Subject: Computerized mat cutter for framing shops

We supply picture-framing equipment to small and medium framing shops, and want a computerized mat cutting table. Its knife cuts bevelled windows in framing board. Our customers now cut by hand, and spoil board at the corners.

It must take a full 1,016 x 1,524 mm sheet up to 3 mm thick, and cut rectangular and oval windows with a 45 degree bevel to within 45 mm of any edge. Cuts should meet at the corners within 0.3 mm. Expect up to 40 N of drag on the blade. It should travel at 150 mm/s or more. One person loads and squares the sheet, sets the cutting depth by hand, and puts in a fresh blade without tools.

Floor space is 2.7 x 1.5 m, under 1.9 m high, and the complete machine may weigh 120 kg. It must not tip over when leaned 10 degrees any way. The shops are dry, with paper dust.

The shop has mains of 100 to 240 V and air at up to 8 bar with 1/4 NPT fittings. The machine itself runs on 24 V and 120 W. It carries a 17 inch monitor (VESA 100), keyboard and mouse; people will lean on the keyboard's support with 100 N. The shop's own computer stands beside it.

A stop button must take power from the motors, and nothing may restart by itself. If power fails, the blade must not stay out.

We expect to sell 300 a year. This is a middle-priced machine: cost matters, but clean corners matter more. We understand that you have a general machine and fabrication shop with assembly, and regular suppliers of castings, mouldings, gears, printed parts, profiles, springs, woodwork, finishing and electronics.

## Design

**What the knife and the sheet ask for**

The drag is 40 N in any direction. An oval needs a knife that turns as it goes, so two fixed blades, one for each direction, are out. A 45 degree blade that goes straight down would also tear sideways by the board's thickness, 3 mm, at each corner. It has to enter and leave in its own plane while the head stands still.

**A bed at 45 degrees**

A flat bed is simple, but with the gantry's 1,296 mm cover and the keyboard in front it would be about 1,590 mm deep. An upright bed with its lower rail at 718 mm would reach 1,950 mm. At 45 degrees both limits hold, and the sheet slides down onto its lower fence by its own weight. Its top edge lies about 745 mm back instead of 1,054, within arm's reach.

Fences 4.76 mm high square the bottom and left edges. Above them two bars, pulled down by four and three air cylinders of about 95 N each, hold the sheet. They open to 8 mm: enough for 3 mm board on 2.8 mm of backing sheets.

The 4.76 mm aluminium panel weighs 26 kg (1.77 x 1.16 x 0.00476 m x 2,700). In steel it would weigh 77 kg and break the mass limit. It is bonded to a welded aluminium box frame and clamped under the rails.

**Which axis climbs**

A gantry that climbs the slope must lift itself and the head, about 12.5 kg by estimate: 12.5 x 9.81 x 0.707 = 87 N before it cuts anything. So the rails run level along the sheet's length, and only the 2.5 kg head climbs, at 17 N.

Screws lose to belts. At 150 mm/s a 10 mm lead turns at 900 rpm, and a 12 mm steel screw 1.5 m long, simply supported, whirls at about 640. T5 belts on 16-tooth pulleys move 80 mm a turn. An eighth-step of a 200-step motor is then 0.05 mm.

| Axis | Needed | Available |
|---|---|---|
| Gantry | 40 N drag + 25 N to accelerate 12.5 kg at 2 m/s² | 85 N rated |
| Head | 40 N drag + 17 N weight + 5 N to accelerate | 85 N rated |
| Knife rotation | 40 N x 5 mm = 0.2 N m | 0.75 N m rated |

Gantry and head each have a size 23 stepper of 1.9 N m; on the pulley's 12.7 mm radius, 85 N takes 1.1 N m. The knife has a size 17 stepper with a 3:1 belt.

**Keeping the gantry square**

Driving one end would let the beam skew. One double-shaft motor drives both rails' belts, the far one through an aluminium tube of 22.2 mm with a 2.4 mm wall. With half of the 140 N peak it twists by 0.03 mm at the belt. A plain 8 mm steel shaft would give 0.35 mm.

The belts lie still on the rails, and idlers lift them over the pulleys. They are tensioned by screws at the right end.

Rails and beam are T-slot extrusions whose slots also guide acetal V wheels on sealed bearings. Ball rails would be stiffer, but cost more and want machined seats. Eccentric nuts take up the wheels' play. Two key holes in the bed reach the upper truck's adjustable wheels.

**Foot first, then blade**

A 20 mm air cylinder at 4 bar gives (314 - 50) mm² x 0.4 = 105 N, about 95 after friction. Its rod pushes a bronze rod inside a hollow spindle. The foot goes down with it until it lies on the board. Then the rod goes on against a spring and drives the blade carrier along a 45 degree ball guide.

The spring has 0.8 mm wire, 11 coils and a rate of about 1 N/mm. Pressed in by 13 to 18.8 mm, it holds the board with 13 to 19 N and leaves at least 76 N on the blade carrier, which is 54 N along the bevel before friction.

The hand dial turns a stop sleeve by 1.5 mm a turn, with 30 ticks of 0.05 mm. The tip stops 1.5 to 6.5 mm above the bed; at the deepest it enters the backing by 1.3 mm. The blade sits in a cartridge that a spring pin with a lever releases.

**Stand and operator's place**

The stand is bent steel tube with a folded sheet panel across its front. Its rear feet stand 670 mm behind the front ones. By estimate the centre of mass lies 915 mm high and 240 mm behind the front feet, so it tips forward at about 15 degrees and less readily any other way.

Monitor and shelf share a bent tube at the left, clear of the sheet. With 100 N on the shelf's outer corner, turned out to 0.90 m from the post, and about 85 N of own weight at 0.506 m, the tube carries 133 N m: about 63 MPa on 2,100 mm³.

**Processes for 300 a year**

- Rails, beam and clamp bars are sawn extrusions, so their length costs no machining.
- Gantry and head plates are milled from 9.53 and 12.7 mm plate. Dowels locate the head's plates, two of which carry the knife's bearings.
- Sheet brackets, boxes and straps are laser cut and folded. Spindle, rollers and spacers are turned.
- Apart from the dies for the clamp bars' and the shelf hub's profiles, only the large cover has a forming tool. It is vacuum formed from 3 mm ABS, with 3 to 11 degrees of draft; an injection mould of that length could not pay at this volume.

**Supply, cables and air**

A bought 24 V, 120 W supply and the control unit hang behind the bed. The motors and valves take at most 4 A, 96 W; the 5 V logic and the fan add about 7 W.

The machine cable and two air tubes hang in a free loop to the gantry, and a cable chain takes the head's lines on. A filter regulator with a 1/4 NPT inlet brings the air to 4 bar. If the air failed together with the power, nothing from that supply could draw the blade in. So the plunge valve has its own 0.1 l reservoir behind a non-return valve, on the bracket between the two valves. Filling 2.5 cm³ of stroke and about 20 cm³ of tube leaves 3.3 bar in it, or 87 N on the piston before friction. A tap empties it for service, once the supply is shut off.

The stop button has two contacts, and either cuts the motors' supply. The operator must confirm before it returns. Without current the plunge valve draws the blade in.

**Assembly and service**

The bed is welded, bonded and fitted out on its own, then bolted to the stand. The gantry rolls on from the right, and an end stop closes the rail behind it. The head slides onto the beam without its foot, to pass over the lower rail. Belts, cover, foot and cartridge follow, then shelf and monitor. In use the rails are wiped, and the gantry belts' tension is set from the right end.

**Check against the brief**

- Sheet and thickness: met, though a full sheet overhangs the bed's right edge by 3.5 mm. The blade passes through 3 mm board with 1.3 mm to spare.
- Distance to the edges: met, 38.5 mm at the left, 30.5 mm at the bottom and less at the other two.
- Bevel: met, 45 degrees. Oval windows: to be tested.
- Corners within 0.3 mm: missed in 3 mm board, by calculation. The mitre runs out 3 mm through the board, but the blade's 9 mm long point widens by only 2.12 mm to each side; shared between both faces, that leaves 0.44 mm. Before release the point must be ground to 6.4 mm, which follows the mitre. The rest is to be tested. The spindle's play of at least 0.04 mm grows to 0.14 mm or more at the tip, from side to side, and to 0.27 mm at the limits of its fit, so a closer fit must be worked out.
- Speed: met, 190 mm/s. Drag: met for the motors, by the rated forces above; the give of wheels and knife guide is to be tested.
- Loading, squaring and depth by hand: met.
- Fresh blade without tools: missed with the one cartridge supplied, whose blade screw takes a hexagon key. A second cartridge, loaded beforehand, would go in by hand. Before release the blade's clamp must reach to the cartridge's rear end, outside the carrier, and be held there by a screw that fingers can turn; its grip on the blade has to be worked out, and so has the screw's way out under the head's bottom plate, where the cartridge passes with less than 1 mm to spare.
- Size: met, about 2,510 x 1,350 x 1,680 mm with the shelf at its worst angle and the cable loop included.
- Mass: met by estimate, 100 kg. Tipping: 15 degrees by estimate, to be tested.
- Supply: open until the head's brake is chosen; about 103 W at 24 V without it leave 17 W for its coil. Mains, air inlet and VESA 100: met.
- 100 N on the shelf: to be tested. The tube is strong enough, but brackets, clamps and the leg that carries them are unproven, and their stresses must be worked out first.
- Stop, no restart by itself, and power failure: to be tested. Drawing the blade in needs air pressure, which the plunge valve's reservoir keeps if the supply fails too.
- Paper dust: bearings are sealed but the rails are open; wear is to be tested.
- Cost: not costed; parts, tools and labour must be priced before release.

The trade-offs are mine. The steppers have no encoders, so a lost step shows only in the cut, and gantry and head are homed by hand. There is no brake: without power the head runs down onto a rubber buffer, slowed only by its motor. A fall without that may bend the steel arm that joins the head to its belt. Before release the head's motor must get a brake that closes without current, and a held button that frees it for homing by hand; whether the brake fits into the 30 mm between motor and cover, beside the machine cable, must still be checked. Its wiring must be worked out too: 23 of the machine socket's 24 ways are taken. None of the changes due before release is in the model yet: it still has the 9 mm blade point, the spindle's wide fit and the blade screw for a hexagon key, and lacks the head's brake with its button.

design.py (build123d, millimetres) builds the pieces and their assembly, and ends with product, the parts list, where each made piece names the folder of its shop programs. Its other words: bodies: what moves as one, the first standing still; joins: how the copies of a body hold; joints: a tree, each at 0 in the pose drawn; stops: copies that meet at the end of a range; loops: pins that close a linkage; couples: gears, screws, belts and cables; springs: their two ends; cables: drawn only; order: each copy with the way it comes from, and how far; show: about six seconds of the product at work; along: threaded on before the wire is fixed; yearly: how many are made in a year; spec: the ratings, loads, sizes and flows of such a product; drives: what moves each axis; tools: tool points with their payload; tolerances: datums, sizes and fits that matter, by piece. Part 1 of 5:

FILE: design.py
"""Computerized mat cutter: a gantry with a tangential bevel knife over a tilted bed, on a tube stand with a computer arm."""
import functools
import math

from build123d import *


# ---- Sizes. On the bed, x runs along the rails, y up the slope from the lower rail, z out of the bed's face.
PLATE = 9.53                                    # 3/8 inch plate
PITCH = {2: 0.4, 3: 0.5, 4: 0.7, 5: 0.8, 6: 1, 8: 1.25, 10: 1.5}
CLEAR = {2: 2.4, 3: 3.4, 4: 4.5, 5: 5.5, 6: 6.6}
LEAD_IN, SLIP, PILOT_PLAY = 0.4, 0.02, 0.05
BEARINGS = {625: (5, 8.5, 16, 5), 608: (8, 12.5, 22, 7), 6803: (17, 19.9, 26, 5)}      # bore, inner ring, outside, width

# Bed
TILT, BED_HEIGHT = 45, 718
BED_LENGTH, RAIL_GAP, PANEL_T = 1770, 1088, 4.76
RAIL, RAIL_LENGTH = 38.1, 1784
SLOT_MOUTH, SLOT_V, SLOT_LIP, SLOT_WIDE, SLOT_SIDE, SLOT_DEEP = 8.2, 1.4, 3.2, 18, 7.75, 11.55
CORE_BORE, CORNER_BORE, CORNER_AT, RAIL_R = 6.8, 5, 13.9, 1.5
RAIL_Y = (-RAIL / 2, RAIL_GAP + RAIL / 2)
RAIL_SCREW_X = [330 * (k - 2.5) for k in range(6)]
FRAME_H, FRAME_WALL, FRAME_R = 25.4, 3.2, 0.5
FRAME_Z = -PANEL_T - FRAME_H
STAND_X, LEG_SPAN, STRAP_SPAN = -12, 1156, 216
STIFFENER_X = [STAND_X + span / 2 for span in (-LEG_SPAN, -STRAP_SPAN, STRAP_SPAN, LEG_SPAN)] + [(BED_LENGTH - RAIL) / 2]
LEG_BOLT_Y = (120, 340, RAIL_GAP - 340, RAIL_GAP - 120)
RIVET_NUT_D, RIVET_NUT_L, ACCESS_D = 9, 14, 12
TEE_AT, DUCT_D, STOP_DUCT_Y = 27, 12, 780
STOP_AT, STOP_HOLE, LEGEND_T = (-843, 97), 22.5, 1
BELT_PITCH, BELT_BACK, BELT_T, X_BELT_W, Y_BELT_W = 5, 1, 2.2, 16, 10      # T5
BELT_LIFT, SHOE_TEETH, SHOE_HEEL, SHOE_W, SHOE_SEAT, SHOE_GROOVE, BELT_PLATE_T = 1.5, 6, 14, 19, X_BELT_W + 0.1, (2.9, 1.3), 3.04      # the shoes hold the X belts so far above the rails
X_BELT_TOP, BELT_SQUEEZE = RAIL + BELT_LIFT + BELT_T, 0.1
SHOE_X = (-SHOE_HEEL / 2 - SHOE_TEETH * BELT_PITCH, SHOE_HEEL / 2)      # from its screw
ANCHOR_X = -RAIL_LENGTH / 2 + 8
TENSIONER_END, TENSIONER_EAR, TENSIONER_WALL, TENSIONER_H, EAR_SCREW_X, TENSIONER_PLAY = 13, 29, 5, 41, -19, 0.2
SLIDE_X, SLIDE_W, SLIDE_Z, SLIDE_SCREW_X, PULL_Z = (-34, -6), 15, 29.5, -27, 33
SLIDE_SHOULDER = RAIL - SLOT_LIP - 0.3
HOLDER, MAGNET_D, MAGNET_T, MAGNET_DEEP, MAGNET_Y = (66, 19.05, 15.875), 12, 3, 3.3, 11
BUFFER_D, BUFFER_L, UPPER_BUFFER_X = 14, 14, -876
END_STOP_L, HOLDER_SUNK = 16, 8

# Sheet clamps
BAR_Y, BAR_T, BAR_LIFT, BAR_REBATE, BAR_LEAD_IN, CLAMP_STROKE = (-7.5, 16), 5.5, 8, 1.9, 2, 5      # across a bar, from its rods toward the sheet
FENCE_W, FENCE_T, FENCE_FACE = 19.05, 4.76, 7.5
BOTTOM_BAR_Y, BOTTOM_BAR_X = 30, (-634, 868)
LEFT_BAR_X, LEFT_BAR_Y = -643, (50, 1050)
BOTTOM_RAM_X = [-490 + 430 * k for k in range(4)]
LEFT_RAM_Y = [160 + 400 * k for k in range(3)]
RAM_SIDE, RAM_BORE, RAM_ROD, RAM_HOLES, RAM_CAP, PISTON_T = 36, 20, 8, 25.5, 8, 12      # compact cylinder, 20 bore
FITTING_L, CLAMP_ROD_TOP = 10, PANEL_T + BAR_LIFT + BAR_REBATE

# Gantry: x from the beam's centre; on a truck, y from its rail's centre
GANTRY_X, X_RANGE = -553, (-114, 1372)
BEAM_Z, BEAM_LENGTH = 77.5, 1144
BEAM_SLOT_Z = (BEAM_Z + RAIL / 2, BEAM_Z + 1.5 * RAIL)
WHEEL_D, WHEEL_W, WHEEL_TIP, WHEEL_OFF = 25, 11, 6.4, 10.17      # WHEEL_OFF: wheel centre from the rail's face, as the eccentric nuts preload it
WHEEL_X, WHEEL_Y = (-101, -13), RAIL / 2 + WHEEL_OFF
SPACER_D, IDLER_SPACER_D, SPACER_NOSE, SPACER_BORE, WHEEL_SPACER, IDLER_POST_D = 12, 9, 8, 5.2, 18.5, 20
SHIM_T, AXLE_COLLAR, KEY_HOLE = WHEEL_W - 2 * BEARINGS[625][3], 2, 7.5
IDLER_SPACER = RAIL / 2 - BEARINGS[625][3] / 2
ECCENTRIC, ECCENTRIC_D, ECCENTRIC_L, ECCENTRIC_AF, ECCENTRIC_HEAD = 0.6, 9, 9, 11.112, 4
ACETAL_PRESS, METAL_PRESS, SEAT_LIP, BARB = 0.08, 0.01, 2, 0.3
TRUCK_Z = RAIL / 2 + WHEEL_W / 2 + WHEEL_SPACER
TRUCK_TOP = TRUCK_Z + PLATE
TRUCK_X, TRUCK_Y, WINDOW_X, WINDOW_W = (-138, 13), (-39, 48), (-130, -30), 22
SHOE_WAY = (SHOE_W + 2, 2.8)      # wide and deep, where the truck runs over the right belt shoe
STRIKER, STRIKER_X, STRIKER_Y, STRIKER_TAP_Z = (9.525, 12.7, 28), (-131, 6), 34, -22
SHAFT_X, SHAFT_Z = -80, 90
PULLEY_TEETH, PULLEY_D, PULLEY_FLANGE, PULLEY_HUB, PULLEY_HUB_L = 16, 24.6, 30, 18, 7.5
IDLER_D, IDLER_W = 36, 18
IDLER_DX, IDLER_Z = PULLEY_D / 2 + BELT_BACK + IDLER_D / 2, X_BELT_TOP + IDLER_D / 2 - 0.04      # the belt's tension presses it on the idlers
END_Y = RAIL / 2                                # the end plate's face toward the pulley
SIDE_X = -RAIL / 2 - PLATE                      # the side plate's outer face
END_LEFT, END_KNEE, END_CROWN, SIDE_TOP = -134, 108, -100, 148
LOWER_SIDE_Y, UPPER_SIDE_Y, BUFFER_NOTCH, SIDE_NOTCH = (-15, 99), (-24, 96), (88, 86), (3, 82)
BEAM_SCREW_Y = ((44, 84), (-14, 8))
CORNER_SCREW_Z = (80, 140)
TRUCK_SCREW_AT = [(-128, END_Y + PLATE / 2), (-68, END_Y + PLATE / 2), (SIDE_X + PLATE / 2, 18), (SIDE_X + PLATE / 2, 40)]
WIRE_HOLE, WIRE_HOLE_AT, CLIP_AT = 20, (-62, 138), (-114, 96)
MACHINE_CABLE, CLIP_D, CLIP_T, CLIP_REACH, LEAD, SENSOR_LEAD = 9, 13.5, 1.5, 14, 4, 2.4
BEAM_CLIP_Y, BEAM_CLIP_Z = [220 + 240 * k for k in range(4)], 147      # they keep the X motor's lead off the drive tube
NEMA23, NEMA23_L, NEMA23_FLANGE, NEMA23_HOLES, NEMA23_PILOT = 56.4, 76, 5, 47.14, 38.1      # NEMA 23
MOTOR_SHAFT, MOTOR_SHAFT_L, REAR_SHAFT_L, SHAFT_FLAT = 8, 32, 16, 0.5
Y_PULLEY_Y, Y_PULLEY_Z, Y_IDLER_SLOT, Y_IDLER_W, Y_IDLER_TREAD = 65, BEAM_Z + 18.5, 8, 13.6, Y_BELT_W + 0.4
Y_BELT_Z = Y_PULLEY_Z - PULLEY_D / 2 - BELT_BACK      # the back of the lower strand
HOUSING_T, HOUSING_PILOT = 4, 8
DRIVE_TUBE_D, DRIVE_TUBE_WALL, PLUG_L, COUPLING_L, COLLAR_L, JOURNAL_L, SHAFT_PIN = 22.225, 2.4, 24, 22, 3, 40, 4
COUPLING_Y = RAIL_Y[0] + END_Y + PLATE + NEMA23_L + 2
JOURNAL_FLAT = (-31, -23)
JOURNAL_Y = RAIL_Y[1] - 14                      # the shoulder of the upper journal
DRIVE_TUBE_L = JOURNAL_Y - COLLAR_L - COUPLING_Y - COUPLING_L
CHAIN_X, CHAIN_W, CHAIN_H, CHAIN_R, CHAIN_FIXED_Y, CHAIN_BEND_Y = -40.5, 17, 15, 28, 590, 58
CHAIN_WALL, CHAIN_END_L, CHAIN_FLOOR = 2.2, 12, 3
TRAY, TRAY_X, TRAY_SCREW_Y, TRAY_OVER = (22.225, 12.7, 1.6), -51.2, (38, -16.5), 5.5
CHAIN_BRACKET = (31.75, 19.05, 3.2, 24)

# Gantry cover, at its rim
COVER_RIM, COVER_TOP, COVER_WALL = 53, 158, 3
COVER_X, COVER_Y = (-143, 28), (-62, RAIL_GAP + 146)
WAIST_Y, WAIST_LENGTH, WAIST_DEPTH = 560, 880, 40
COVER_DRAFT, END_DRAFT, HOOD_DRAFT = 4, 11, 3
COVER_CORNER, COVER_ROUND, HOOD_ROUND = 36, 26, 6
OPENING_X, OPENING_Y, OPENING_R, HOOD_NOTCH, NOTCH_R = -20.5, (3, RAIL_GAP + 38), 8, 73, 3.048
COVER_SCREW_X, COVER_TILT = -85, 5.5

# Head: x and y from the tool axis
TOOL_X, HEAD_Y, Y_RANGE, PLUNGE = 70, 88, (-20, 958), 9.5
BACK_T, BACK_LOW, BACK_NOTCH = 12.7, 44, (36, 122)
BACK_X = WHEEL_W / 2 + WHEEL_SPACER - TOOL_X
FACE_X = BACK_X + BACK_T
HEAD_CENTRE, HEAD_R, GUARD_R, GUARD_T = -14, 62.5, 61, 0.76
BOTTOM_Z, MIDDLE_Z, HEAD_TOP = 57, 83, 190
TOP_Z = HEAD_TOP - PLATE
WING_X, WING_R, MIDDLE_X, FASCIA_T = -107, 30, 20, 0.76
HEAD_WHEEL_Y = 36
PERF_D, PERF_PITCH, PERF_ROWS, PERF_COLUMNS = 3, 6.6, 17, 28
GUARD_SCREW_X, HEAD_WIRE_AT, HEAD_WIRE_D = -22, (-19, 45), 16
DOWEL_D, DOWEL_L = 3, 12
FOOT_DROP, BLADE_DROP = 7, 5.8                  # the foot goes down so far at most; the rest of the plunge drives the blade out
QUILL_Z, QUILL_SHOULDER, KEY_PIN_Z, KEY_PLAY, RUN = (58, 106), 20, 103, 0.03, 0.04
KEY_PIN_HOLE = SHAFT_PIN - 0.02                 # reamed under size: only its press holds the key pin in the spindle's thin wall
QUILL_SLOT = QUILL_Z[1] - KEY_PIN_Z + SHAFT_PIN / 2 + FOOT_DROP
SPINDLE_D, SPINDLE_TOP, SPINDLE_END, SPINDLE_END_L, SPINDLE_BORE = 12, 107.5, 10.5, 7.5, 8.5
PUSH_D, PUSH_NECK, PUSH_SLOT, PUSH_END, PUSH_FLAT_L = 6, 8.3, 4.2, 4, 8
SPRING_Z, SPRING_D, SPRING_WIRE, SPRING_COILS, SPRING_FREE = (70, 97), 8, 0.8, 11, 40      # the foot presses the sheet with 13 to 19 N
CUP_D, CUP_Z, CUP_BORE, CUP_DEEP, SWIVEL_TOP, SWIVEL_FLOAT, SWIVEL_PLAY = 18.5, 116, 13.5, 11, 129, 0.5, 0.05
CUP_TOP = SWIVEL_TOP + SWIVEL_PLAY
CAP_D, CAP_THREAD, CAP_PITCH, CAP_DEEP, CAP_LIP, CAP_RELIEF, CAP_AF = 24, 20, 1, 6, 2.5, 1.6, 22
RELIEF_X, RELIEF_H = 41, 7.2                    # the cartridge's way under the bottom plate's rim
NEMA17, NEMA17_L, NEMA17_HOLES, NEMA17_PILOT, C_MOTOR_AT = 42.3, 40, 31, 22, (-11.9, -34.8)      # NEMA 17
C_TAKE_UP = (-1, 3)                             # the motor slides along y: out to tension its belt, in to fit it
C_TEETH, C_BELT_Z, C_BELT_W, C_HUB_L = (20, 60), 72, 6, 6      # GT2
SENSOR_Y, SENSOR_Z, SENSOR_D, SENSOR_PITCH, SENSOR_L, FLAG_L = 17.5, 81.5, 5, 0.5, 25, 10
HEAD_RAM_STROKE, RAM_GAP, RAM_BOLT_SUNK = 10, 8, 7
RAM_Z = TOP_Z - RAM_GAP
SLEEVE_THREAD, SLEEVE_PITCH, SLEEVE_THREAD_Z, SLEEVE_D, SLEEVE_BORE, SLEEVE_L, SLEEVE_FLANGE, SLEEVE_HOLE = 24, 1.5, (6, 18.5), 21.5, 17, 30.5, 27, 10
DEPTH_RANGE = 5
SLEEVE_FLOOR = RAM_GAP - DEPTH_RANGE
ROD_TOP = RAM_Z + SLEEVE_FLOOR + PLUNGE
DIAL_Z, SKIRT_D, SKIRT_T, KNOB_D, DIAL_H, GRIP_Z, GRIP_CORD, GRIP_DEEP, DIAL_SCREW_Z = HEAD_TOP + 1.3, 94, 3, 69, 18, 11, 2.5, 1.75, 6.2
DIAL_BORE_DEEP, TICKS, TICK_L, TICK_DEEP = RAM_Z + SLEEVE_L - DIAL_Z, 30, (8, 5, 5, 5, 5), 0.3      # one tick is 0.05 of depth
SOLE_Z, TIP_IN, BEVEL = 10, 1, 45               # raised, the tip lies inside the foot; plunged, it stands 1.5 to 6.5 above the bed, on which lie 2.8 of backing sheets
BLADE_TRAVEL = BLADE_DROP / math.sin(math.radians(BEVEL))
FOOT_X, FOOT_H, FOOT_W, FOOT_WALL, FOOT_R = (-18, 20), 46, 18, 6, 5      # from where the blade passes the sole
POST_X, TOE_X, TOE_T, BRIDGE_X, HEEL_Z, FOOT_SLIT = -11, -3, 3, 12, 6, 6.4      # above HEEL_Z the foot clears the clamp bars
CARRIER_X, CARRIER_N, CARRIER_BACK, CHEEK_T, CHEEK_OVER = (9, 31), (-9.5, 10.5), 10.2, 4.76, 1      # x runs up the blade from its tip, n square to it
LUG_X, LUG_Y, LUG_TOP, DRIVE_Z, DRIVE_PIN, DRIVE_PIN_L = -4.5, 3.5, 38.1, 34.5, 4, 8
GUIDE_RAIL, GUIDE_BLOCK, GUIDE_H, GUIDE_HOLES, GUIDE_PITCH = (32, 7, 4.8), (22.5, 17, 6.5), 8, (8, 12), 15      # miniature ball guide, size 7
GUIDE_Y, GUIDE_N, GUIDE_RAIL_X, GUIDE_BLOCK_X, GUIDE_SUNK, GUIDE_SEAT = 9.5, 7, 22, 18, 2.2, GUIDE_RAIL[1] + 0.15
FOOT_BACK = GUIDE_Y + GUIDE_H + FOOT_WALL
CARTRIDGE_W, CARTRIDGE_N, CARTRIDGE_X, CARTRIDGE_PLAY, CARTRIDGE_KEY, CARTRIDGE_HEAD = 13, (-7, 3.5), (8.5, 42), 0.06, 2, 2
BLADE, BLADE_POINT, BLADE_PIN, BLADE_PIN_AT, BLADE_SCREW_AT, BLADE_SEAT_W = (26, 9, 0.4), 9, 2, 14, 20, 9.2
BLADE_CLAMP_X, BLADE_CLAMP_W, BLADE_CLAMP_T = (CARTRIDGE_X[0], BLADE[0]), 8.7, 2.66
LATCH_AT, LATCH_PIN, LATCH_BITE, LATCH_BODY = (25, -3.5), 4, 3, 6
FOOT_SCREW_Z = FOOT_H - SPINDLE_END_L / 2
SPINDLE_FLAT = (SOLE_Z + FOOT_SCREW_Z - 2.75, SOLE_Z + FOOT_SCREW_Z + 2.75)
PUSH_LOW = SOLE_Z + DRIVE_Z - PUSH_END
PICKUP_Z, PICKUP_T, PICKUP_Y, FINGER_Y, PICKUP_X, TAB_W, TAB_SCREW_Z = 69.5, 4.76, (15, 61), 36, (-50, -28), 15.5, (94, 108)
GRIP_Y, GRIP_L, GRIP_FIN, GRIP_HEAD, GRIP_TOP = 48, 60, 6.6, 13.6, BEAM_Z + 8.9
GRIP_SHOULDER, GRIP_FLOOR, GRIP_SLIT = BEAM_Z + SLOT_LIP + 0.7, -Y_BELT_W / 2 - 0.2, (Y_BELT_Z - 0.1, Y_BELT_Z + BELT_BACK + 0.1)
GRIP_SCREW_Y, GRIP_TOOTH, CHAIN_SCREW_Y = (23, 53), 2.9, 24

# Stand: y back from the lower rail, z above the floor
TUBE_D, TUBE_WALL, TUBE_R = 44.45, 1.5, 140
REAR_D, REAR_WALL, LEAN = 47.625, 1.2, 10
LEG_Y, LEG_Z, REAR_Y, WING_BOLT_Z, LEDGE_BOLT_Z = 30, 25, 430, 540, 498
REAR_TOP, REAR_HIP, REAR_KNEE, REAR_FOOT_Y, STRUT_LOW, TUBE_OVER = 555, 335, 180, 700, 410, 40
CRUSH_D, CRUSH_L = 10, 44
UNDER_BED = FRAME_Z - TUBE_D / 2
SHEET_T, SHEET_R = 1.52, 2
APRON_Z, LEDGE_Y, LEDGE_SIDE_Y, LEDGE_FLANGE = (36, 517), 478, (66, 398), 22
CORNER_NOTCH_W, CORNER_NOTCH_Z, CLAMP_NOTCH_W, CLAMP_NOTCH_Z, WRAP, APRON_BOLT_Z = 48, (58, 499), 70, (423, 446), 38, (90, 390, 472)
LEDGE_TAB = 34

# Computer arm
ARM_AT, ARM_REACH, ARM_Z, ARM_LEVEL = (-668, -10), 506, (5, 1225), 584
ARM_CLAMP_Z, ARM_CLAMP_T, ARM_CLAMP_R, ARM_SLIT = (35, 426), 15.88, 28.5, 7
CLAMP_PLAY, HUB_PLAY = 0.35, 0.6                # on the bare tube; its powder coat takes 0.16
ARM_CLAMP_SPAN = math.dist(ARM_AT, (STIFFENER_X[0], LEG_Y))
DESK_TURN, HUB_Z, HUB_SPLAY, HUB_SIDE, HUB_BACK, HUB_FRONT, HUB_NOSE, LEVER_Z = 17, (797, 866), 35, 29, 29, 36, 30, 840
HUB_SCREW_AT = [(30, 812), (30, 851)]
WING_T, WING_REACH, WING_FLANGE, WING_TIP, WING_ROOT, WING_SCREW_AT = 3.04, (-20, 240), 32, 18, 50, (110, 220)
SHELF, SHELF_Y, SHELF_Z, SHELF_CORNER, SHELF_EDGE = (604, 240, 18), -155, 882, 25, 6
MONITOR, MONITOR_Z, VESA, VESA_PLATE, VESA_T, VESA_BOLT = (356, 303, 48), 1155, 100, 120, 4.76, 35      # VESA 100
KEYBOARD, KEYBOARD_AT, KEYBOARD_TILT, KEY = (452, 185), (-47, -160), 12, 19
MOUSE_AT = (238, -165)
MONITOR_LEAD, LEAD_RISE, LEAD_CLIP_Z, LEAD_END = 8, 5.5, (940, 745), (-440, 300)

# Control unit and air set, behind the bed
BOX, BOX_T, BOX_R, BOX_LIP, BOX_FOOT = (125, 175, 69), 1.21, 1.5, 16, 3
BRICK_W, BRICK_GAP, STRAP_W, STRAP_Y, STRAP_PLAY, STRAP_TAB = 35, 2, 30, 68, 0.3, (20, 11)
STRAP_WINDOW, STRAP_WINDOW_Z = (13, 16), FRAME_Z - 19
BOX_Z = -PANEL_T - BOX_FOOT + 0.6 - BOX[2]      # the straps squeeze the rubber feet by a fifth
STRAP_BOLT_Y = (RAIL_GAP / 2 - STRAP_Y, RAIL_GAP / 2 + STRAP_Y)
FAN_AT, FAN_HOLES, SOCKET_AT, SOCKET_D, SOCKET_HOLES = (28, 42), 32, (-24, 42), 27.5, 28.6
ROCKER_AT, JACK_AT, DSUB_AT, DSUB_HOLES = (40, 13), (12, 13), (-28, 14), 25
LID_SCREW_X, SIDE_SCREW_Z, SIDE_TAB, VENTS = 40, 13, (20, 21), 9
BOARD, BOARD_CORNER, BOARD_Y, BOARD_HOLES, STANDOFF = (112, 136, 1.6), 3, -14, (102, 126), 8
BOARD_PLUGS = {"X": (-38, 57), "Y": (-13, 57), "C": (12, 57), "power": (37, 57), "stop": (49, 14), "fan": (49, -2), "plunge": (49, -24), "clamps": (49, -44), "data": (-49, -40), "home": (-49, -18)}
AIR_T, AIR_W, AIR_Y, AIR_SHELF, REGULATOR_Y, REGULATOR_NECK = 4.76, 60, (105, 365), 95, 65, 30
VALVE_Y, VALVE_HOLES, VALVE_H, VALVE_PORTS = (190, 270), 24, 21, (-18, 9, 21)
RESERVOIR_D, RESERVOIR_X, RESERVOIR_FOOT, RESERVOIR_PORTS = 38, (-100, 10), (34, 6), (-92, -60)      # 0.1 l; its inlet and its outlet

# ---- Frames and places. A screw's place has its z pointing out of the work.
UP, DOWN, LEFT, RIGHT, FRONT, BACK = (0, 0, 1), (0, 0, -1), (-1, 0, 0), (1, 0, 0), (0, -1, 0), (0, 1, 0)
SIDES = (-1, 1)
LOW = (Align.CENTER, Align.CENTER, Align.MIN)
HIGH = (Align.CENTER, Align.CENTER, Align.MAX)


def at(x, y, z, way=UP, x_way=None):
    return Plane((x, y, z), x_way or (BACK if way[0] else RIGHT), way).location


def square(pitch):
    return [Pos(a * pitch / 2, b * pitch / 2) for a in SIDES for b in SIDES]


def within(frames, places):
    return [frame * place for frame in frames for place in places]


def sunk(places, depth):
    return [place * Pos(0, 0, -depth) for place in places]


def behind(places, depth):
    """The same holes from the other side of the work."""
    return [place * Rot(180, 0, 0) for place in sunk(places, depth)]


def sag(radius, d):
    """How far a round face of that radius falls away under a circle of diameter d."""
    return radius - math.sqrt(radius ** 2 - d ** 2 / 4)


def rear_y(z):
    """The rear leg's axis at height z."""
    return REAR_Y - (z - WING_BOLT_Z) * math.tan(math.radians(LEAN))


def on_blade(x, z):
    """A point of the foot as (x, n) from the drawn-in blade's tip."""
    return tuple((CARTRIDGE.inverse() * Pos(x, 0, z)).position)[::2]


def slope_point(y):
    """The stand tube's axis under the bed, as (y, z) above the floor."""
    return tuple((BED * Pos(0, y, UNDER_BED)).position)[1:]


BED = Location((0, 0, BED_HEIGHT), (TILT, 0, 0))
RAILS = [BED * Pos(0, y) for y in RAIL_Y]
RAIL_ENDS = within(RAILS, [Pos(RAIL_LENGTH / 2, 0)])
GANTRY = BED * Pos(GANTRY_X, 0)
TRUCKS = [GANTRY * Pos(0, y) for y in RAIL_Y]
CARRIAGE = GANTRY * Pos(0, HEAD_Y)
HEAD = CARRIAGE * Pos(TOOL_X, 0)
FOOT = HEAD * Pos(0, 0, SOLE_Z)
STAND = Pos(STAND_X, 0)
LEGS = [STAND * Pos(side * LEG_SPAN / 2, 0) for side in SIDES]
DESK = Pos(ARM_AT[0] - ARM_REACH, ARM_AT[1]) * Rot(0, 0, DESK_TURN)
CRADLE = BED * Pos(STAND_X, RAIL_GAP / 2)
UNIT = CRADLE * Pos(-(BRICK_W + BRICK_GAP) / 2, 0, BOX_Z)
AIR_SET = BED * Pos(STIFFENER_X[2], 0, FRAME_Z)

# On the bed
BOTTOM_RAMS = [at(x, BOTTOM_BAR_Y, 0) for x in BOTTOM_RAM_X]
LEFT_RAMS = [at(LEFT_BAR_X, y, 0, UP, BACK) for y in LEFT_RAM_Y]
RAM_SCREWS = [Pos(side * RAM_HOLES / math.sqrt(2), 0) for side in SIDES]
RAIL_SCREWS = [at(x, 0, -PANEL_T - FRAME_WALL, DOWN) for x in RAIL_SCREW_X]
DUCTS = [[at(side * RAIL / 2, y, FRAME_Z + FRAME_H / 2, (side, 0, 0)) for side in SIDES] for y in (BOTTOM_BAR_Y + TEE_AT, STOP_DUCT_Y)]
EAR_SCREWS = [at(EAR_SCREW_X, side * (RAIL / 2 + TENSIONER_WALL), RAIL / 2, (0, side, 0)) for side in SIDES]
PULL_SCREW = at(TENSIONER_END, 0, PULL_Z, RIGHT)
BELT_SHOES = [at(ANCHOR_X, 0, RAIL, UP, LEFT), at(RAIL_LENGTH / 2 + SLIDE_SCREW_X, 0, RAIL)]
SHOE_GROOVES = [SHOE_X[0] + BELT_PITCH * (k + 0.5) for k in range(SHOE_TEETH)]
BELT_SCREWS = sunk(BELT_SHOES, RAIL - X_BELT_TOP + BELT_SQUEEZE - BELT_PLATE_T)
LOOM_CLIP = at(STIFFENER_X[2], LEG_BOLT_Y[2], FRAME_Z, DOWN)
HOME = Pos(GANTRY_X + X_RANGE[0] + STRIKER_X[0] - STRIKER[0] / 2, 0, RAIL / 2)
HOLDER_SCREW = at(-HOLDER[0] / 2, HOLDER[1], 0, BACK)
END_STOP = Pos(GANTRY_X + X_RANGE[1] + STRIKER_X[1] + STRIKER[0] / 2 + BUFFER_L, 0, RAIL / 2)
END_STOP_SCREW = at(END_STOP_L / 2, HOLDER[1], 0, BACK)
BLOCK_SCREWS = [END_STOP * END_STOP_SCREW, HOME * HOLDER_SCREW]
UPPER_BUFFER = at(UPPER_BUFFER_X, RAIL_GAP, RAIL / 2, FRONT)

# On a truck: wheels and idlers have their z toward the spacer
TRUCK_WHEELS = [at(x, side * WHEEL_Y, RAIL / 2) for side in SIDES for x in WHEEL_X]
TRUCK_ECCENTRICS = [at(x + ECCENTRIC, -WHEEL_Y, TRUCK_TOP) for x in WHEEL_X]
TRUCK_SCREWS = [at(x, y, TRUCK_Z, DOWN) for x, y in TRUCK_SCREW_AT]
STRIKER_SCREWS = [at(x, STRIKER_Y, TRUCK_TOP) for x in STRIKER_X]
STRIKERS = sunk(STRIKER_SCREWS, PLATE)
STRIKER_BUFFER = at(STRIKER[0] / 2, 0, STRIKER_TAP_Z, RIGHT)
TRAY_SCREWS = [at(CHAIN_X, y, TRUCK_TOP + TRAY[2]) for y in TRAY_SCREW_Y]
X_IDLERS = [at(SHAFT_X + side * IDLER_DX, 0, IDLER_Z, BACK) for side in SIDES]
X_PULLEY = at(SHAFT_X, 0, SHAFT_Z, BACK, UP)
X_MOTOR = at(SHAFT_X, END_Y + PLATE, SHAFT_Z, FRONT, UP)
Y_MOTOR = at(SIDE_X, Y_PULLEY_Y, Y_PULLEY_Z, RIGHT, UP)
Y_PULLEY = at(0, Y_PULLEY_Y, Y_PULLEY_Z, LEFT, UP)
Y_IDLER = at(0, 0, Y_PULLEY_Z, LEFT)
MOTOR_HOLES = behind(square(NEMA23_HOLES), 0)
CORNER_SCREWS = [at(-RAIL / 2, END_Y + PLATE / 2, z, RIGHT) for z in CORNER_SCREW_Z]
BEAM_SCREWS = [[at(SIDE_X, y, z, LEFT) for y in ys for z in BEAM_SLOT_Z] for ys in BEAM_SCREW_Y]
COVER_SCREW = at(COVER_SCREW_X, END_Y + PLATE / 2, COVER_TOP)
CLIP_SCREW = at(CLIP_AT[0], END_Y + PLATE, CLIP_AT[1], BACK, UP)
SIDE_BUFFERS = [at(SIDE_X + PLATE / 2, y, PICKUP_Z + PICKUP_T / 2, BACK) for y, _ in (BUFFER_NOTCH, SIDE_NOTCH)]

# On the gantry
COUPLING = at(SHAFT_X, COUPLING_Y, SHAFT_Z, BACK, UP)
JOURNAL = at(SHAFT_X, JOURNAL_Y, SHAFT_Z, FRONT, UP)
DRIVE_TUBE = COUPLING * Pos(0, 0, COUPLING_L)
SHAFT_PINS = [at(DRIVE_TUBE_D / 2, 0, z, RIGHT) for z in (PLUG_L / 2, DRIVE_TUBE_L - PLUG_L / 2)]
COUPLING_SCREW = at(DRIVE_TUBE_D / 2, 0, 8, RIGHT)
CHAIN_Z = PICKUP_Z - CHAIN_H / 2
CHAIN_TOP = CHAIN_Z + 2 * CHAIN_R + CHAIN_H / 2
BRACKET = Pos(-RAIL / 2, CHAIN_FIXED_Y, CHAIN_TOP)
BRACKET_SCREW = at(-CHAIN_BRACKET[2], 0, BEAM_SLOT_Z[1] - CHAIN_TOP, LEFT)
BRACKET_CHAIN_SCREW = at(CHAIN_X + RAIL / 2, 0, -CHAIN_WALL, DOWN)
BEAM_CLIPS = [at(-RAIL / 2, y, BEAM_CLIP_Z, LEFT) for y in BEAM_CLIP_Y]

# On the carriage and in the head
GRIP_SCREWS = [at(0, y, PICKUP_Z, DOWN) for y in GRIP_SCREW_Y]
GRIP_TEETH = [at(GRIP_HEAD / 2, GRIP_Y - GRIP_L / 2 + BELT_PITCH * (k + 0.5), GRIP_SLIT[1], RIGHT) for k in range(GRIP_L // BELT_PITCH)]
CHAIN_SCREW = at(CHAIN_X, CHAIN_SCREW_Y, PICKUP_Z - CHAIN_FLOOR, DOWN)
TAB_SCREWS = [at(BACK_X + BACK_T / 2, BACK_NOTCH[0] + PICKUP_T, z, BACK) for z in TAB_SCREW_Z]
HEAD_WHEELS = [*(at(-TOOL_X, side * HEAD_WHEEL_Y, BEAM_Z + 2 * RAIL + WHEEL_OFF, RIGHT) for side in SIDES), at(-TOOL_X, 0, BEAM_Z - WHEEL_OFF, RIGHT)]
HEAD_ECCENTRICS = [wheel * Pos(ECCENTRIC, 0, TOOL_X + FACE_X) for wheel in HEAD_WHEELS[:2]]
BOTTOM_SCREWS, BOTTOM_DOWELS = ([at(BACK_X, y, BOTTOM_Z + PLATE / 2, LEFT) for y in ys] for ys in ((-45, 26), (-25, 14)))
MIDDLE_SCREWS, MIDDLE_DOWELS = ([at(BACK_X, y, MIDDLE_Z + PLATE / 2, LEFT) for y in ys] for ys in ((-8, 26), (-35, 12)))
TOP_SCREWS, TOP_DOWELS = ([at(BACK_X + BACK_T / 2, side * y, HEAD_TOP) for side in SIDES] for y in (50, 18))
HEAD_RAM_HOLES = within([at(0, 0, TOP_Z, DOWN)], square(RAM_HOLES))
GUARD_SCREWS = [at(GUARD_SCREW_X, side * GUARD_R, MIDDLE_Z + PLATE / 2, (0, side, 0)) for side in SIDES]
C_MOTOR = at(*C_MOTOR_AT, MIDDLE_Z + PLATE, DOWN)
C_MOTOR_SCREWS = [place for place in within([at(*C_MOTOR_AT, MIDDLE_Z, DOWN)], square(NEMA17_HOLES)) if math.hypot(place.position.X, place.position.Y) > QUILL_SHOULDER + 5]      # the fourth would lie over the pulley
SENSOR = at(0, SENSOR_Y, SENSOR_Z)
KEY_PIN = at(0, SPINDLE_D / 2, KEY_PIN_Z, BACK)
DRAG_SCREW = at(HEAD_CENTRE + HEAD_R, 0, TOP_Z + PLATE / 2, RIGHT)
DIAL_SCREW = at(0, KNOB_D / 2, DIAL_SCREW_Z, BACK)
CARTRIDGE = Pos(TIP_IN / math.tan(math.radians(BEVEL)), 0, TIP_IN) * Rot(0, -BEVEL, 0)      # x runs up the blade from its tip
CHEEK_Y = -CARTRIDGE_W / 2 - CHEEK_T
CHEEK_SCREWS = [at(sum(CARRIER_X) / 2 + side * GUIDE_PITCH / 2, CHEEK_Y, GUIDE_N, FRONT) for side in SIDES]
GUIDE_TAPS = [at(GUIDE_BLOCK_X + a * GUIDE_HOLES[0] / 2, GUIDE_Y + GUIDE_H, GUIDE_N + b * GUIDE_HOLES[1] / 2, BACK) for a in SIDES for b in SIDES]
GUIDE_SCREWS = sunk(within([CARTRIDGE], GUIDE_TAPS), GUIDE_SUNK - FOOT_WALL)
DRIVE_SCREW = at(0, PUSH_D / 2 - SHAFT_FLAT, SOLE_Z + DRIVE_Z, BACK)
LATCH = at(LATCH_AT[0], CHEEK_Y, LATCH_AT[1], FRONT)
FOOT_SCREW = at(0, FOOT_BACK, FOOT_SCREW_Z, BACK)

# On the stand and the arm
APRON_X = LEG_SPAN / 2 + TUBE_D / 2 + SHEET_T
APRON_Y = LEG_Y - TUBE_D / 2 - SHEET_T
LEDGE_X = LEG_SPAN / 2 - REAR_D / 2
BED_HOLES = [BED * at(0, y, UNDER_BED - TUBE_D / 2, DOWN) for y in LEG_BOLT_Y]
BED_BOLTS = sunk(BED_HOLES, TUBE_D - TUBE_WALL - sag(TUBE_D / 2 - TUBE_WALL, 10.4))      # their heads bear inside the tube, on the wall that lies on the bed
NUT_SUNK = sag(TUBE_D / 2, RIVET_NUT_D)
APRON_BOLTS = [at(side * APRON_X, LEG_Y, z, (side, 0, 0)) for side in SIDES for z in APRON_BOLT_Z]
WING_BOLTS, LEDGE_BOLTS = ([at(side * (LEDGE_X + REAR_D), rear_y(z), z, (side, 0, 0), UP) for side in SIDES] for z in (WING_BOLT_Z, LEDGE_BOLT_Z))
FEET = [Pos(0, y, LEG_Z) for y in (LEG_Y, REAR_FOOT_Y)]
ARM_CLAMPS = [Pos(*ARM_AT, z) * Rot(0, 0, math.degrees(math.atan2(LEG_Y - ARM_AT[1], STIFFENER_X[0] - ARM_AT[0]))) for z in ARM_CLAMP_Z]
ARM_CLAMP_SCREW = at(ARM_CLAMP_SPAN / 2, -ARM_CLAMP_R, ARM_CLAMP_T / 2, FRONT)
WING = Rot(0, 0, HUB_SPLAY - 90) * Pos(0, HUB_SIDE)      # the right wing: x runs out along it, y is its thickness
WINGS = [Rot(0, 0, 90 - HUB_SPLAY) * Pos(0, HUB_SIDE), WING]
HUB_SCREWS = [[at(side * x, WING_T, z, BACK) for x, z in HUB_SCREW_AT] for side in SIDES]
SHELF_SCREWS = [[at(side * x, WING_FLANGE * 0.65, SHELF_Z - WING_T, DOWN) for x in WING_SCREW_AT] for side in SIDES]
LEVER = at(0, -HUB_FRONT, LEVER_Z, FRONT)
VESA_FACE = at(0, -TUBE_D / 2 - VESA_T, MONITOR_Z, FRONT)
VESA_BOLTS = [Pos(0, side * VESA_BOLT) for side in SIDES]
ARM_HOLES = sunk(within([Pos(-ARM_REACH, 0) * Rot(0, 0, DESK_TURN) * VESA_FACE], VESA_BOLTS), VESA_T)
LEAD_CLIPS = [*(DESK * at(0, TUBE_D / 2, z, BACK, DOWN) for z in LEAD_CLIP_Z), at(ARM_AT[0] - ARM_REACH / 2, ARM_AT[1] + TUBE_D / 2, ARM_LEVEL, BACK)]

# In the control unit: the end panel's x is the unit's, its y the unit's -z
END_PANEL = at(0, BOX[1] / 2, 0, BACK)
FAN, SOCKET, ROCKER, JACK, DSUB = (END_PANEL * Pos(x, -z) for x, z in (FAN_AT, SOCKET_AT, ROCKER_AT, JACK_AT, DSUB_AT))
DSUB_SCREWS = [DSUB * Pos(side * DSUB_HOLES / 2, 0) for side in SIDES]
LID_SCREWS = [at(a * LID_SCREW_X, b * (BOX[1] / 2 - 10.5), BOX[2]) for a in SIDES for b in SIDES] + [at(side * BOX[0] / 2, 0, SIDE_SCREW_Z, (side, 0, 0)) for side in SIDES]
STANDOFFS = [Pos(a * BOARD_HOLES[0] / 2, BOARD_Y + b * BOARD_HOLES[1] / 2) for a in SIDES for b in SIDES]
STRAP_SCREWS = [at(side * STRAP_SPAN / 2, STRAP_Y, FRAME_Z - SHEET_T, DOWN) for side in SIDES]
STRAPS = [CRADLE, CRADLE * Rot(0, 0, 180)]
AIR_BOLTS = [at(0, y, -AIR_T, DOWN) for y in LEG_BOLT_Y[:2]]
VALVES = [at(0, y, -AIR_T, DOWN) for y in VALVE_Y]
VALVE_SCREWS = [Pos(0, side * VALVE_HOLES / 2) for side in SIDES]
RESERVOIR = at(0, sum(VALVE_Y) / 2, -AIR_T, DOWN)
RESERVOIR_SCREWS = [Pos(22, side * 12) for side in SIDES]
AIR_LEDGE = Pos(0, AIR_Y[1], -AIR_T / 2) * Rot(-TILT, 0, 0)
REGULATOR = AIR_LEDGE * Pos(0, REGULATOR_Y, -AIR_T / 2)


# ---- Features
def drill(places, d, depth):
    with Locations(*places):
        Cylinder(d / 2, depth, align=HIGH, mode=Mode.SUBTRACT)


def tap(places, size, depth):
    """A blind thread, with its core hole three pitches deeper."""
    drill(places, size, depth)
    drill(places, round(size - PITCH[size], 1), depth + 3 * PITCH[size])


def countersink(places, size, depth):
    """For ISO 10642 heads."""
    drill(places, CLEAR[size], depth)
    with Locations(*places):
        Cone(0, 1.12 * size, 1.12 * size, align=HIGH, mode=Mode.SUBTRACT)


def bore(places, d, depth):
    """A seat with a lead-in."""
    drill(places, d, depth)
    with Locations(*places):
        Cone(d / 2 - LEAD_IN, d / 2 + LEAD_IN, 2 * LEAD_IN, align=HIGH, mode=Mode.SUBTRACT)


def block(x, y, z, mode=Mode.ADD):
    with Locations((sum(x) / 2, sum(y) / 2, sum(z) / 2)):
        Box(abs(x[1] - x[0]), abs(y[1] - y[0]), abs(z[1] - z[0]), mode=mode)


def disc(d, z0, z1, mode=Mode.ADD):
    with Locations((0, 0, z0)):
        Cylinder(d / 2, z1 - z0, align=LOW, mode=mode)


def outline(plane, corners):
    """A sketch through corners (x, y) or (x, y, radius)."""
    with BuildSketch(plane) as sketch:
        with BuildLine():
            Polyline(*(corner[:2] for corner in corners), close=True)
        make_face()
        for x, y, radius in (corner for corner in corners if len(corner) > 2):
            fillet(sketch.vertices().sort_by_distance((x, y, 0))[0], radius)
    return sketch.sketch


def turned(profile):
    """Revolves a profile of (radius, z) about z."""
    revolve(outline(Plane.XZ, profile), Axis.Z)


def bent(plane, points, t, radius):
    """The section of a sheet t thick, on its centre line, with that inside radius."""
    with BuildSketch(plane) as section:
        with BuildLine():
            FilletPolyline(*points, radius=radius + t / 2)
        trace(line_width=t)
    return section.sketch


def across(y):
    """The x-z plane at y; extrusions run toward -y."""
    return Plane.XZ.offset(-y)


def tube(plane, points, d, wall):
    with BuildLine(plane) as path:
        FilletPolyline(*points, radius=TUBE_R)
    with BuildSketch(Plane(plane.from_local_coords(points[0]), z_dir=plane.from_local_coords(points[1]) - plane.from_local_coords(points[0]))) as section:
        Circle(d / 2)
        Circle(d / 2 - wall, mode=Mode.SUBTRACT)
    sweep(section.sketch, path.wire())


def cross_holes(places, d, tube_d):
    drill(sunk(places, -1), d, tube_d + 2)


# ---- Stand
def slope_corner(y0, z0, lean):
    """Where a leg through (y0, z0) meets the line of the tubes under the bed."""
    (y1, z1), run, rise = slope_point(0), math.tan(math.radians(lean)), math.tan(math.radians(TILT))
    z = (z1 + (y0 + z0 * run - y1) * rise) / (1 + run * rise)
    return y0 - (z - z0) * run, z


FRONT_LEG_PATH = [(LEG_Y, LEG_Z), slope_corner(LEG_Y, 0, 0), slope_point(LEG_BOLT_Y[1] + TUBE_OVER)]
REAR_STRUT_PATH = [(rear_y(STRUT_LOW), STRUT_LOW), slope_corner(REAR_Y, WING_BOLT_Z, LEAN), slope_point(LEG_BOLT_Y[3] + TUBE_OVER)]
REAR_LEG_PATH = [(REAR_FOOT_Y, LEG_Z), (REAR_FOOT_Y, REAR_KNEE), (rear_y(REAR_HIP), REAR_HIP), (rear_y(REAR_TOP), REAR_TOP)]      # it reaches back under the bed's overhang
ARM_PATH = [(0, ARM_Z[0]), (0, ARM_LEVEL), (-ARM_REACH, ARM_LEVEL), (-ARM_REACH, ARM_Z[1])]


def bed_holes(places):
    """The bolt goes in through the wider hole."""
    cross_holes(places, CLEAR[6], TUBE_D)
    drill(sunk(places, -1), ACCESS_D, TUBE_D / 2)


def make_front_leg():
    with BuildPart() as leg:
        tube(Plane.YZ, FRONT_LEG_PATH, TUBE_D, TUBE_WALL)
        bed_holes(BED_HOLES[:2])
        cross_holes([at(TUBE_D / 2, LEG_Y, z, RIGHT) for z in APRON_BOLT_Z], RIVET_NUT_D, TUBE_D)
    return leg.part


def make_rear_strut():
    with BuildPart() as strut:
        tube(Plane.YZ, REAR_STRUT_PATH, TUBE_D, TUBE_WALL)
        bed_holes(BED_HOLES[2:])
        cross_holes([at(TUBE_D / 2, rear_y(z), z, RIGHT) for z in (WING_BOLT_Z, LEDGE_BOLT_Z)], CRUSH_D + 0.2, TUBE_D)
    return strut.part


def make_rear_leg():
    with BuildPart() as leg:
        tube(Plane.YZ, REAR_LEG_PATH, REAR_D, REAR_WALL)
        cross_holes([at(REAR_D / 2, rear_y(z), z, RIGHT) for z in (WING_BOLT_Z, LEDGE_BOLT_Z)], CLEAR[6], REAR_D)
    return leg.part


def make_stand_panel():
    """The apron and the ledge behind it, folded from one sheet."""
    half, root, (low, top) = SHEET_T / 2, 8, APRON_Z
    y, z, x, narrow = APRON_Y + half, top - half, APRON_X - half, APRON_X - CORNER_NOTCH_W
    wraps = [(CORNER_NOTCH_Z[0], CLAMP_NOTCH_Z[0]), (CLAMP_NOTCH_Z[1], CORNER_NOTCH_Z[1])]
    with BuildPart() as panel:
        spine = [(y + LEDGE_FLANGE, low + half), (y, low + half), (y, z), (LEDGE_Y - half, z), (LEDGE_Y - half, top - LEDGE_FLANGE)]
        extrude(bent(Plane.YZ, spine, SHEET_T, SHEET_R), narrow - root)
        for z0, z1 in wraps:      # round the front leg
            extrude(bent(Plane.XY.offset(z0), [(narrow - root, y), (x, y), (x, y + WRAP)], SHEET_T, SHEET_R), z1 - z0)
        extrude(outline(across(y + half), [(narrow - root, low + root), (narrow, CORNER_NOTCH_Z[0]), (narrow - root, CORNER_NOTCH_Z[0])]), SHEET_T)
        extrude(outline(across(y + half), [(narrow - root, top - root), (narrow - root, CORNER_NOTCH_Z[1]), (narrow + root, CORNER_NOTCH_Z[1])]), SHEET_T)
        block((APRON_X - CLAMP_NOTCH_W, APRON_X), (APRON_Y - 1, LEG_Y), CLAMP_NOTCH_Z, Mode.SUBTRACT)
        extrude(bent(across(LEDGE_SIDE_Y[1]), [(narrow - root, z), (x, z), (x, top - LEDGE_FLANGE)], SHEET_T, SHEET_R), LEDGE_SIDE_Y[1] - LEDGE_SIDE_Y[0])
        tab = [(narrow - root, z), (LEDGE_X - half, z), (LEDGE_X - half, top - LEDGE_TAB)]
        extrude(bent(across(LEDGE_Y - root), tab, SHEET_T, SHEET_R), LEDGE_Y - 2 * root - LEDGE_SIDE_Y[1])
        mirror(about=Plane.YZ)
        drill(APRON_BOLTS, CLEAR[6] + 0.9, SHEET_T)
        drill(sunk(LEDGE_BOLTS, REAR_D), CLEAR[6] + 0.9, SHEET_T)
    return panel.part


# ---- Computer arm
def make_computer_arm():
    with BuildPart() as arm:
        tube(Plane.XZ, ARM_PATH, TUBE_D, TUBE_WALL)
        drill(ARM_HOLES, RIVET_NUT_D, TUBE_D / 2)
    return arm.part


def make_arm_clamp():
    """One screw across the slit closes both bores."""
    with BuildPart() as clamp:
        with BuildSketch():
            with Locations((ARM_CLAMP_SPAN / 2, 0)):
                SlotCenterToCenter(ARM_CLAMP_SPAN, 2 * ARM_CLAMP_R)
                Rectangle(ARM_CLAMP_SPAN, ARM_SLIT, mode=Mode.SUBTRACT)
            with Locations((0, 0), (ARM_CLAMP_SPAN, 0)):
                Circle((TUBE_D + CLAMP_PLAY) / 2, mode=Mode.SUBTRACT)
        extrude(amount=ARM_CLAMP_T)
        drill([ARM_CLAMP_SCREW], 11, 7)
        drill([ARM_CLAMP_SCREW], CLEAR[6], ARM_CLAMP_R)
        drill([ARM_CLAMP_SCREW], 6, 2 * ARM_CLAMP_R)
    return clamp.part


def make_shelf_hub():
    splay = math.radians(HUB_SPLAY)
    flank = lambda y: (HUB_SIDE - y * math.sin(splay)) / math.cos(splay)
    half = [(flank(HUB_BACK), HUB_BACK, 6), (flank(8 - HUB_FRONT), 8 - HUB_FRONT, 3), (HUB_NOSE, -HUB_FRONT, 6)]
    with BuildPart() as hub:
        extrude(outline(Plane.XY.offset(HUB_Z[0]), [(-x, y, r) for x, y, r in half] + half[::-1]), HUB_Z[1] - HUB_Z[0])
        disc(TUBE_D + HUB_PLAY, *HUB_Z, Mode.SUBTRACT)
        drill([LEVER], 8, HUB_FRONT)
        for wing, screws in zip(WINGS, HUB_SCREWS):
            tap(sunk(within([wing], screws), WING_T), 6, 11)
    return hub.part


def make_right_wing():
    """A gusset with a hollow lower edge, and a flange under the shelf."""
    (x0, x1), bend = WING_REACH, SHELF_Z - WING_TIP
    with BuildPart() as wing:
        with BuildSketch(across(WING_T)):
            with BuildLine():
                Polyline((WING_ROOT, HUB_Z[0] + 3), (x0, HUB_Z[0] + 3), (x0, HUB_Z[1]), (WING_ROOT - 10, HUB_Z[1]), (WING_ROOT, bend + 6), (x1, bend + 6), (x1, bend))
                RadiusArc((x1, bend), (WING_ROOT, HUB_Z[0] + 3), -520)
            make_face()
        extrude(amount=WING_T)
        fold = [(WING_T / 2, bend + 6), (WING_T / 2, SHELF_Z - WING_T / 2), (WING_FLANGE, SHELF_Z - WING_T / 2)]
        extrude(bent(Plane.YZ.offset(WING_ROOT), fold, WING_T, WING_T), x1 - WING_ROOT)
        drill(HUB_SCREWS[1], CLEAR[6], WING_T)
        drill(SHELF_SCREWS[1], CLEAR[4] + 0.5, WING_T)
    return wing.part


def make_left_wing():
    with BuildPart() as wing:
        mirror(make_right_wing(), about=Plane.YZ)
    return wing.part


def make_shelf():
    with BuildPart() as shelf:
        with BuildSketch(Plane((0, SHELF_Y, SHELF_Z))):
            RectangleRounded(SHELF[0], SHELF[1], SHELF_CORNER)
        extrude(amount=SHELF[2])
        fillet(shelf.edges().filter_by(Plane.XY), SHELF_EDGE)
        for wing, screws in zip(WINGS, SHELF_SCREWS):
            drill(sunk(within([wing], screws), WING_T), 3.1, 14)
    return shelf.part


def make_monitor_plate():
    with BuildPart() as plate:
        with BuildSketch():
            RectangleRounded(VESA_PLATE, VESA_PLATE, 10)
        extrude(amount=-VESA_T)
        drill(square(VESA), CLEAR[4] + 0.5, VESA_T)
        countersink(VESA_BOLTS, 6, VESA_T)
    return plate.part

# ---- Bed
def make_bed_panel():
    rams = BOTTOM_RAMS + LEFT_RAMS
    with BuildPart() as panel:
        with BuildSketch(Plane((0, RAIL_GAP / 2, 0))):
            RectangleRounded(BED_LENGTH, RAIL_GAP + 2 * RAIL, 2)
        extrude(amount=-PANEL_T)
        drill([Pos(x, y) for x in RAIL_SCREW_X for y in RAIL_Y], CLEAR[6], PANEL_T)
        drill([Pos(*STOP_AT)], STOP_HOLE, PANEL_T)
        drill(rams, RAM_ROD + 2, PANEL_T)
        drill(within(rams, RAM_SCREWS), CLEAR[6] + 0.4, PANEL_T)
        drill([Pos(GANTRY_X + x, RAIL_Y[1] - WHEEL_Y) for x in WHEEL_X], KEY_HOLE, PANEL_T)      # the key's way to the upper truck's eccentric wheels
    return panel.part


def frame_box(plane, length):
    with BuildSketch(plane) as section:
        RectangleRounded(RAIL, FRAME_H, FRAME_R)
        Rectangle(RAIL - 2 * FRAME_WALL, FRAME_H - 2 * FRAME_WALL, mode=Mode.SUBTRACT)
    extrude(section.sketch, length / 2, both=True)


def make_frame_member():
    with BuildPart() as member:
        frame_box(Plane((0, 0, FRAME_Z + FRAME_H / 2), BACK, RIGHT), BED_LENGTH)
        drill(RAIL_SCREWS, CLEAR[6], FRAME_WALL)
        drill(sunk(RAIL_SCREWS, FRAME_WALL - FRAME_H), ACCESS_D, FRAME_WALL)      # the screw's way through the lower wall
    return member.part


def make_stiffener():
    with BuildPart() as stiffener:
        frame_box(Plane((0, RAIL_GAP / 2, FRAME_Z + FRAME_H / 2), RIGHT, FRONT), RAIL_GAP)
        drill([at(0, y, FRAME_Z, DOWN) for y in (*LEG_BOLT_Y, *STRAP_BOLT_Y)], RIVET_NUT_D, FRAME_WALL)
        drill(DUCTS[0] + DUCTS[1], DUCT_D, FRAME_WALL)
    return stiffener.part


def slotted_section(plane, cells):
    """The 1.5 inch T-slot section, one or two cells high, from its bottom face; V wheels run in the slots' mouths."""
    half, floor = RAIL / 2, SLOT_WIDE / 2 - (SLOT_DEEP - SLOT_SIDE)
    flank = [(SLOT_MOUTH / 2 + SLOT_V, 0), (SLOT_MOUTH / 2, SLOT_V), (SLOT_MOUTH / 2, SLOT_LIP), (SLOT_WIDE / 2, SLOT_LIP), (SLOT_WIDE / 2, SLOT_SIDE), (floor, SLOT_DEEP)]
    slot = [(x, half - depth) for x, depth in flank] + [(-x, half - depth) for x, depth in flank[::-1]]
    centres = [half + k * RAIL for k in range(cells)]
    with BuildSketch(plane) as section:
        with Locations((0, cells * half)):
            RectangleRounded(RAIL, cells * RAIL, RAIL_R)
        with Locations(Pos(0, centres[0]) * Rot(0, 0, 180), Pos(0, centres[-1]), *(Pos(0, z) * Rot(0, 0, side * 90) for z in centres for side in SIDES)):
            Polygon(*slot[::-1], align=None, mode=Mode.SUBTRACT)
        with Locations(*((0, z) for z in centres)):
            Circle(CORE_BORE / 2, mode=Mode.SUBTRACT)
        with Locations(*((side * CORNER_AT, z) for side in SIDES for z in (centres[0] - CORNER_AT, centres[-1] + CORNER_AT))):
            Circle(CORNER_BORE / 2, mode=Mode.SUBTRACT)
        if cells == 2:      # the hollow that the belt runs through
            wide, knee = half - SLOT_LIP, SLOT_DEEP - (half - SLOT_LIP - floor)
            hollow = [(floor, -SLOT_DEEP), (wide, -knee), (wide, knee), (floor, SLOT_DEEP)]
            with Locations((0, RAIL)):
                Polygon(*hollow, *((-x, -z) for x, z in hollow), align=None, mode=Mode.SUBTRACT)
    return section.sketch


def make_rail():
    with BuildPart() as rail:
        extrude(slotted_section(Plane.YZ, 1), RAIL_LENGTH / 2, both=True)
    return rail.part


def make_belt_shoe():
    """Six teeth of the belt's end lie in its grooves; the plate is screwed down on its heel and its walls, and squeezes the belt."""
    (width, deep), ridge, top = SHOE_GROOVE, BELT_LIFT + BELT_T - BELT_BACK, BELT_LIFT + BELT_T - BELT_SQUEEZE
    with BuildPart() as shoe:
        block(SHOE_X, (-SHOE_W / 2, SHOE_W / 2), (0, top))
        block((SHOE_X[0], SHOE_GROOVES[-1]), (-SHOE_SEAT / 2, SHOE_SEAT / 2), (ridge, top), Mode.SUBTRACT)
        with Locations(*((x, 0, ridge - deep) for x in SHOE_GROOVES)):
            Box(width, SHOE_W, top, align=LOW, mode=Mode.SUBTRACT)
        drill([Pos(0, 0, top)], CLEAR[5], top)
    return shoe.part


def make_belt_plate():
    with BuildPart() as plate:
        with BuildSketch():
            with Locations((sum(SHOE_X) / 2, 0)):
                RectangleRounded(SHOE_X[1] - SHOE_X[0], SHOE_W, 2)
            Circle(CLEAR[5] / 2, mode=Mode.SUBTRACT)
        extrude(amount=-BELT_PLATE_T)
    return plate.part


def make_tensioner():
    """A fork over the rail's right end; its screw pulls the slide that holds the belt."""
    inner = (RAIL + TENSIONER_PLAY) / 2
    with BuildPart() as fork:
        with BuildSketch(Plane((-TENSIONER_EAR, 0, RAIL / 2 + 2), BACK, RIGHT)):
            RectangleRounded(RAIL + 2 * TENSIONER_WALL, TENSIONER_H, 2)
        extrude(amount=TENSIONER_EAR + TENSIONER_END)
        block((-TENSIONER_EAR, 0), (-inner, inner), (0, 2 * RAIL), Mode.SUBTRACT)
        drill(EAR_SCREWS, CLEAR[5], TENSIONER_WALL)
        drill([PULL_SCREW], CLEAR[4], TENSIONER_END)
    return fork.part


def make_tensioner_slide():
    """The belt shoe is screwed down on its rib, which is higher than the slot's lips: the two slide as one."""
    rib = SLOT_MOUTH / 2 - 0.3
    with BuildPart() as slide:
        block(SLIDE_X, (-SLIDE_W / 2, SLIDE_W / 2), (SLIDE_Z, SLIDE_SHOULDER))
        block(SLIDE_X, (-rib, rib), (SLIDE_SHOULDER, RAIL))
        drill([at(SLIDE_SCREW_X, 0, RAIL)], 5, RAIL - SLIDE_Z)
        tap([at(SLIDE_X[1], 0, PULL_Z, RIGHT)], 4, 12)
    return slide.part


def rail_block(ends, screw):
    """A length of flat bar, screwed to the lower rail's inner slot."""
    block(ends, (0, HOLDER[1]), (-HOLDER[2] / 2, HOLDER[2] / 2))
    drill([screw], CLEAR[5], HOLDER[1])
    drill([screw], 9.5, HOLDER_SUNK)


def make_magnet_holder():
    with BuildPart() as holder:
        rail_block((-HOLDER[0], 0), HOLDER_SCREW)
        drill([at(0, MAGNET_Y, 0, RIGHT)], MAGNET_D + 0.1, MAGNET_DEEP)
    return holder.part


def make_end_stop():
    """The buffer on the right striker meets it end on."""
    with BuildPart() as stop:
        rail_block((0, END_STOP_L), END_STOP_SCREW)
    return stop.part


def fence(ends, rams, side):
    """The straight edge that the sheet is squared against, on that side; the cylinders' screws hold it."""
    places = [at(x, 0, FENCE_T) for x in rams]
    block(ends, (side * (FENCE_FACE - FENCE_W), side * FENCE_FACE), (0, FENCE_T))
    drill(places, RAM_ROD + 2, FENCE_T)
    countersink(within(places, RAM_SCREWS), 6, FENCE_T)


def make_bottom_fence():
    with BuildPart() as strip:
        fence((LEFT_BAR_X + FENCE_FACE - FENCE_W, BOTTOM_BAR_X[1]), BOTTOM_RAM_X, 1)
    return strip.part


def make_left_fence():
    with BuildPart() as strip:
        fence((BOTTOM_BAR_Y + FENCE_FACE + 0.5, LEFT_BAR_Y[1]), LEFT_RAM_Y, -1)
    return strip.part


def clamp_bar(ends, rams, side):
    """Its nose comes down on the sheet in front of the fence, and is bevelled to lead the sheet in."""
    (back, front), nose, top = BAR_Y, FENCE_FACE + 0.5, BAR_LIFT + BAR_T
    section = [(back, top), (back, BAR_LIFT + BAR_REBATE), (nose, BAR_LIFT + BAR_REBATE), (nose, BAR_LIFT), (front - BAR_LEAD_IN, BAR_LIFT), (front, BAR_LIFT + BAR_LEAD_IN), (front, top)]
    extrude(outline(Plane.YZ.offset(ends[0]), [(side * y, z) for y, z in section]), ends[1] - ends[0], dir=RIGHT)
    countersink([at(x, 0, top) for x in rams], 5, BAR_T)


def make_bottom_clamp():
    with BuildPart() as bar:
        clamp_bar(BOTTOM_BAR_X, BOTTOM_RAM_X, 1)
    return bar.part


def make_left_clamp():
    with BuildPart() as bar:
        clamp_bar(LEFT_BAR_Y, LEFT_RAM_Y, -1)
    return bar.part


# ---- Gantry
def make_beam():
    with BuildPart() as beam:
        extrude(slotted_section(across(BEAM_LENGTH), 2), BEAM_LENGTH)
    return beam.part
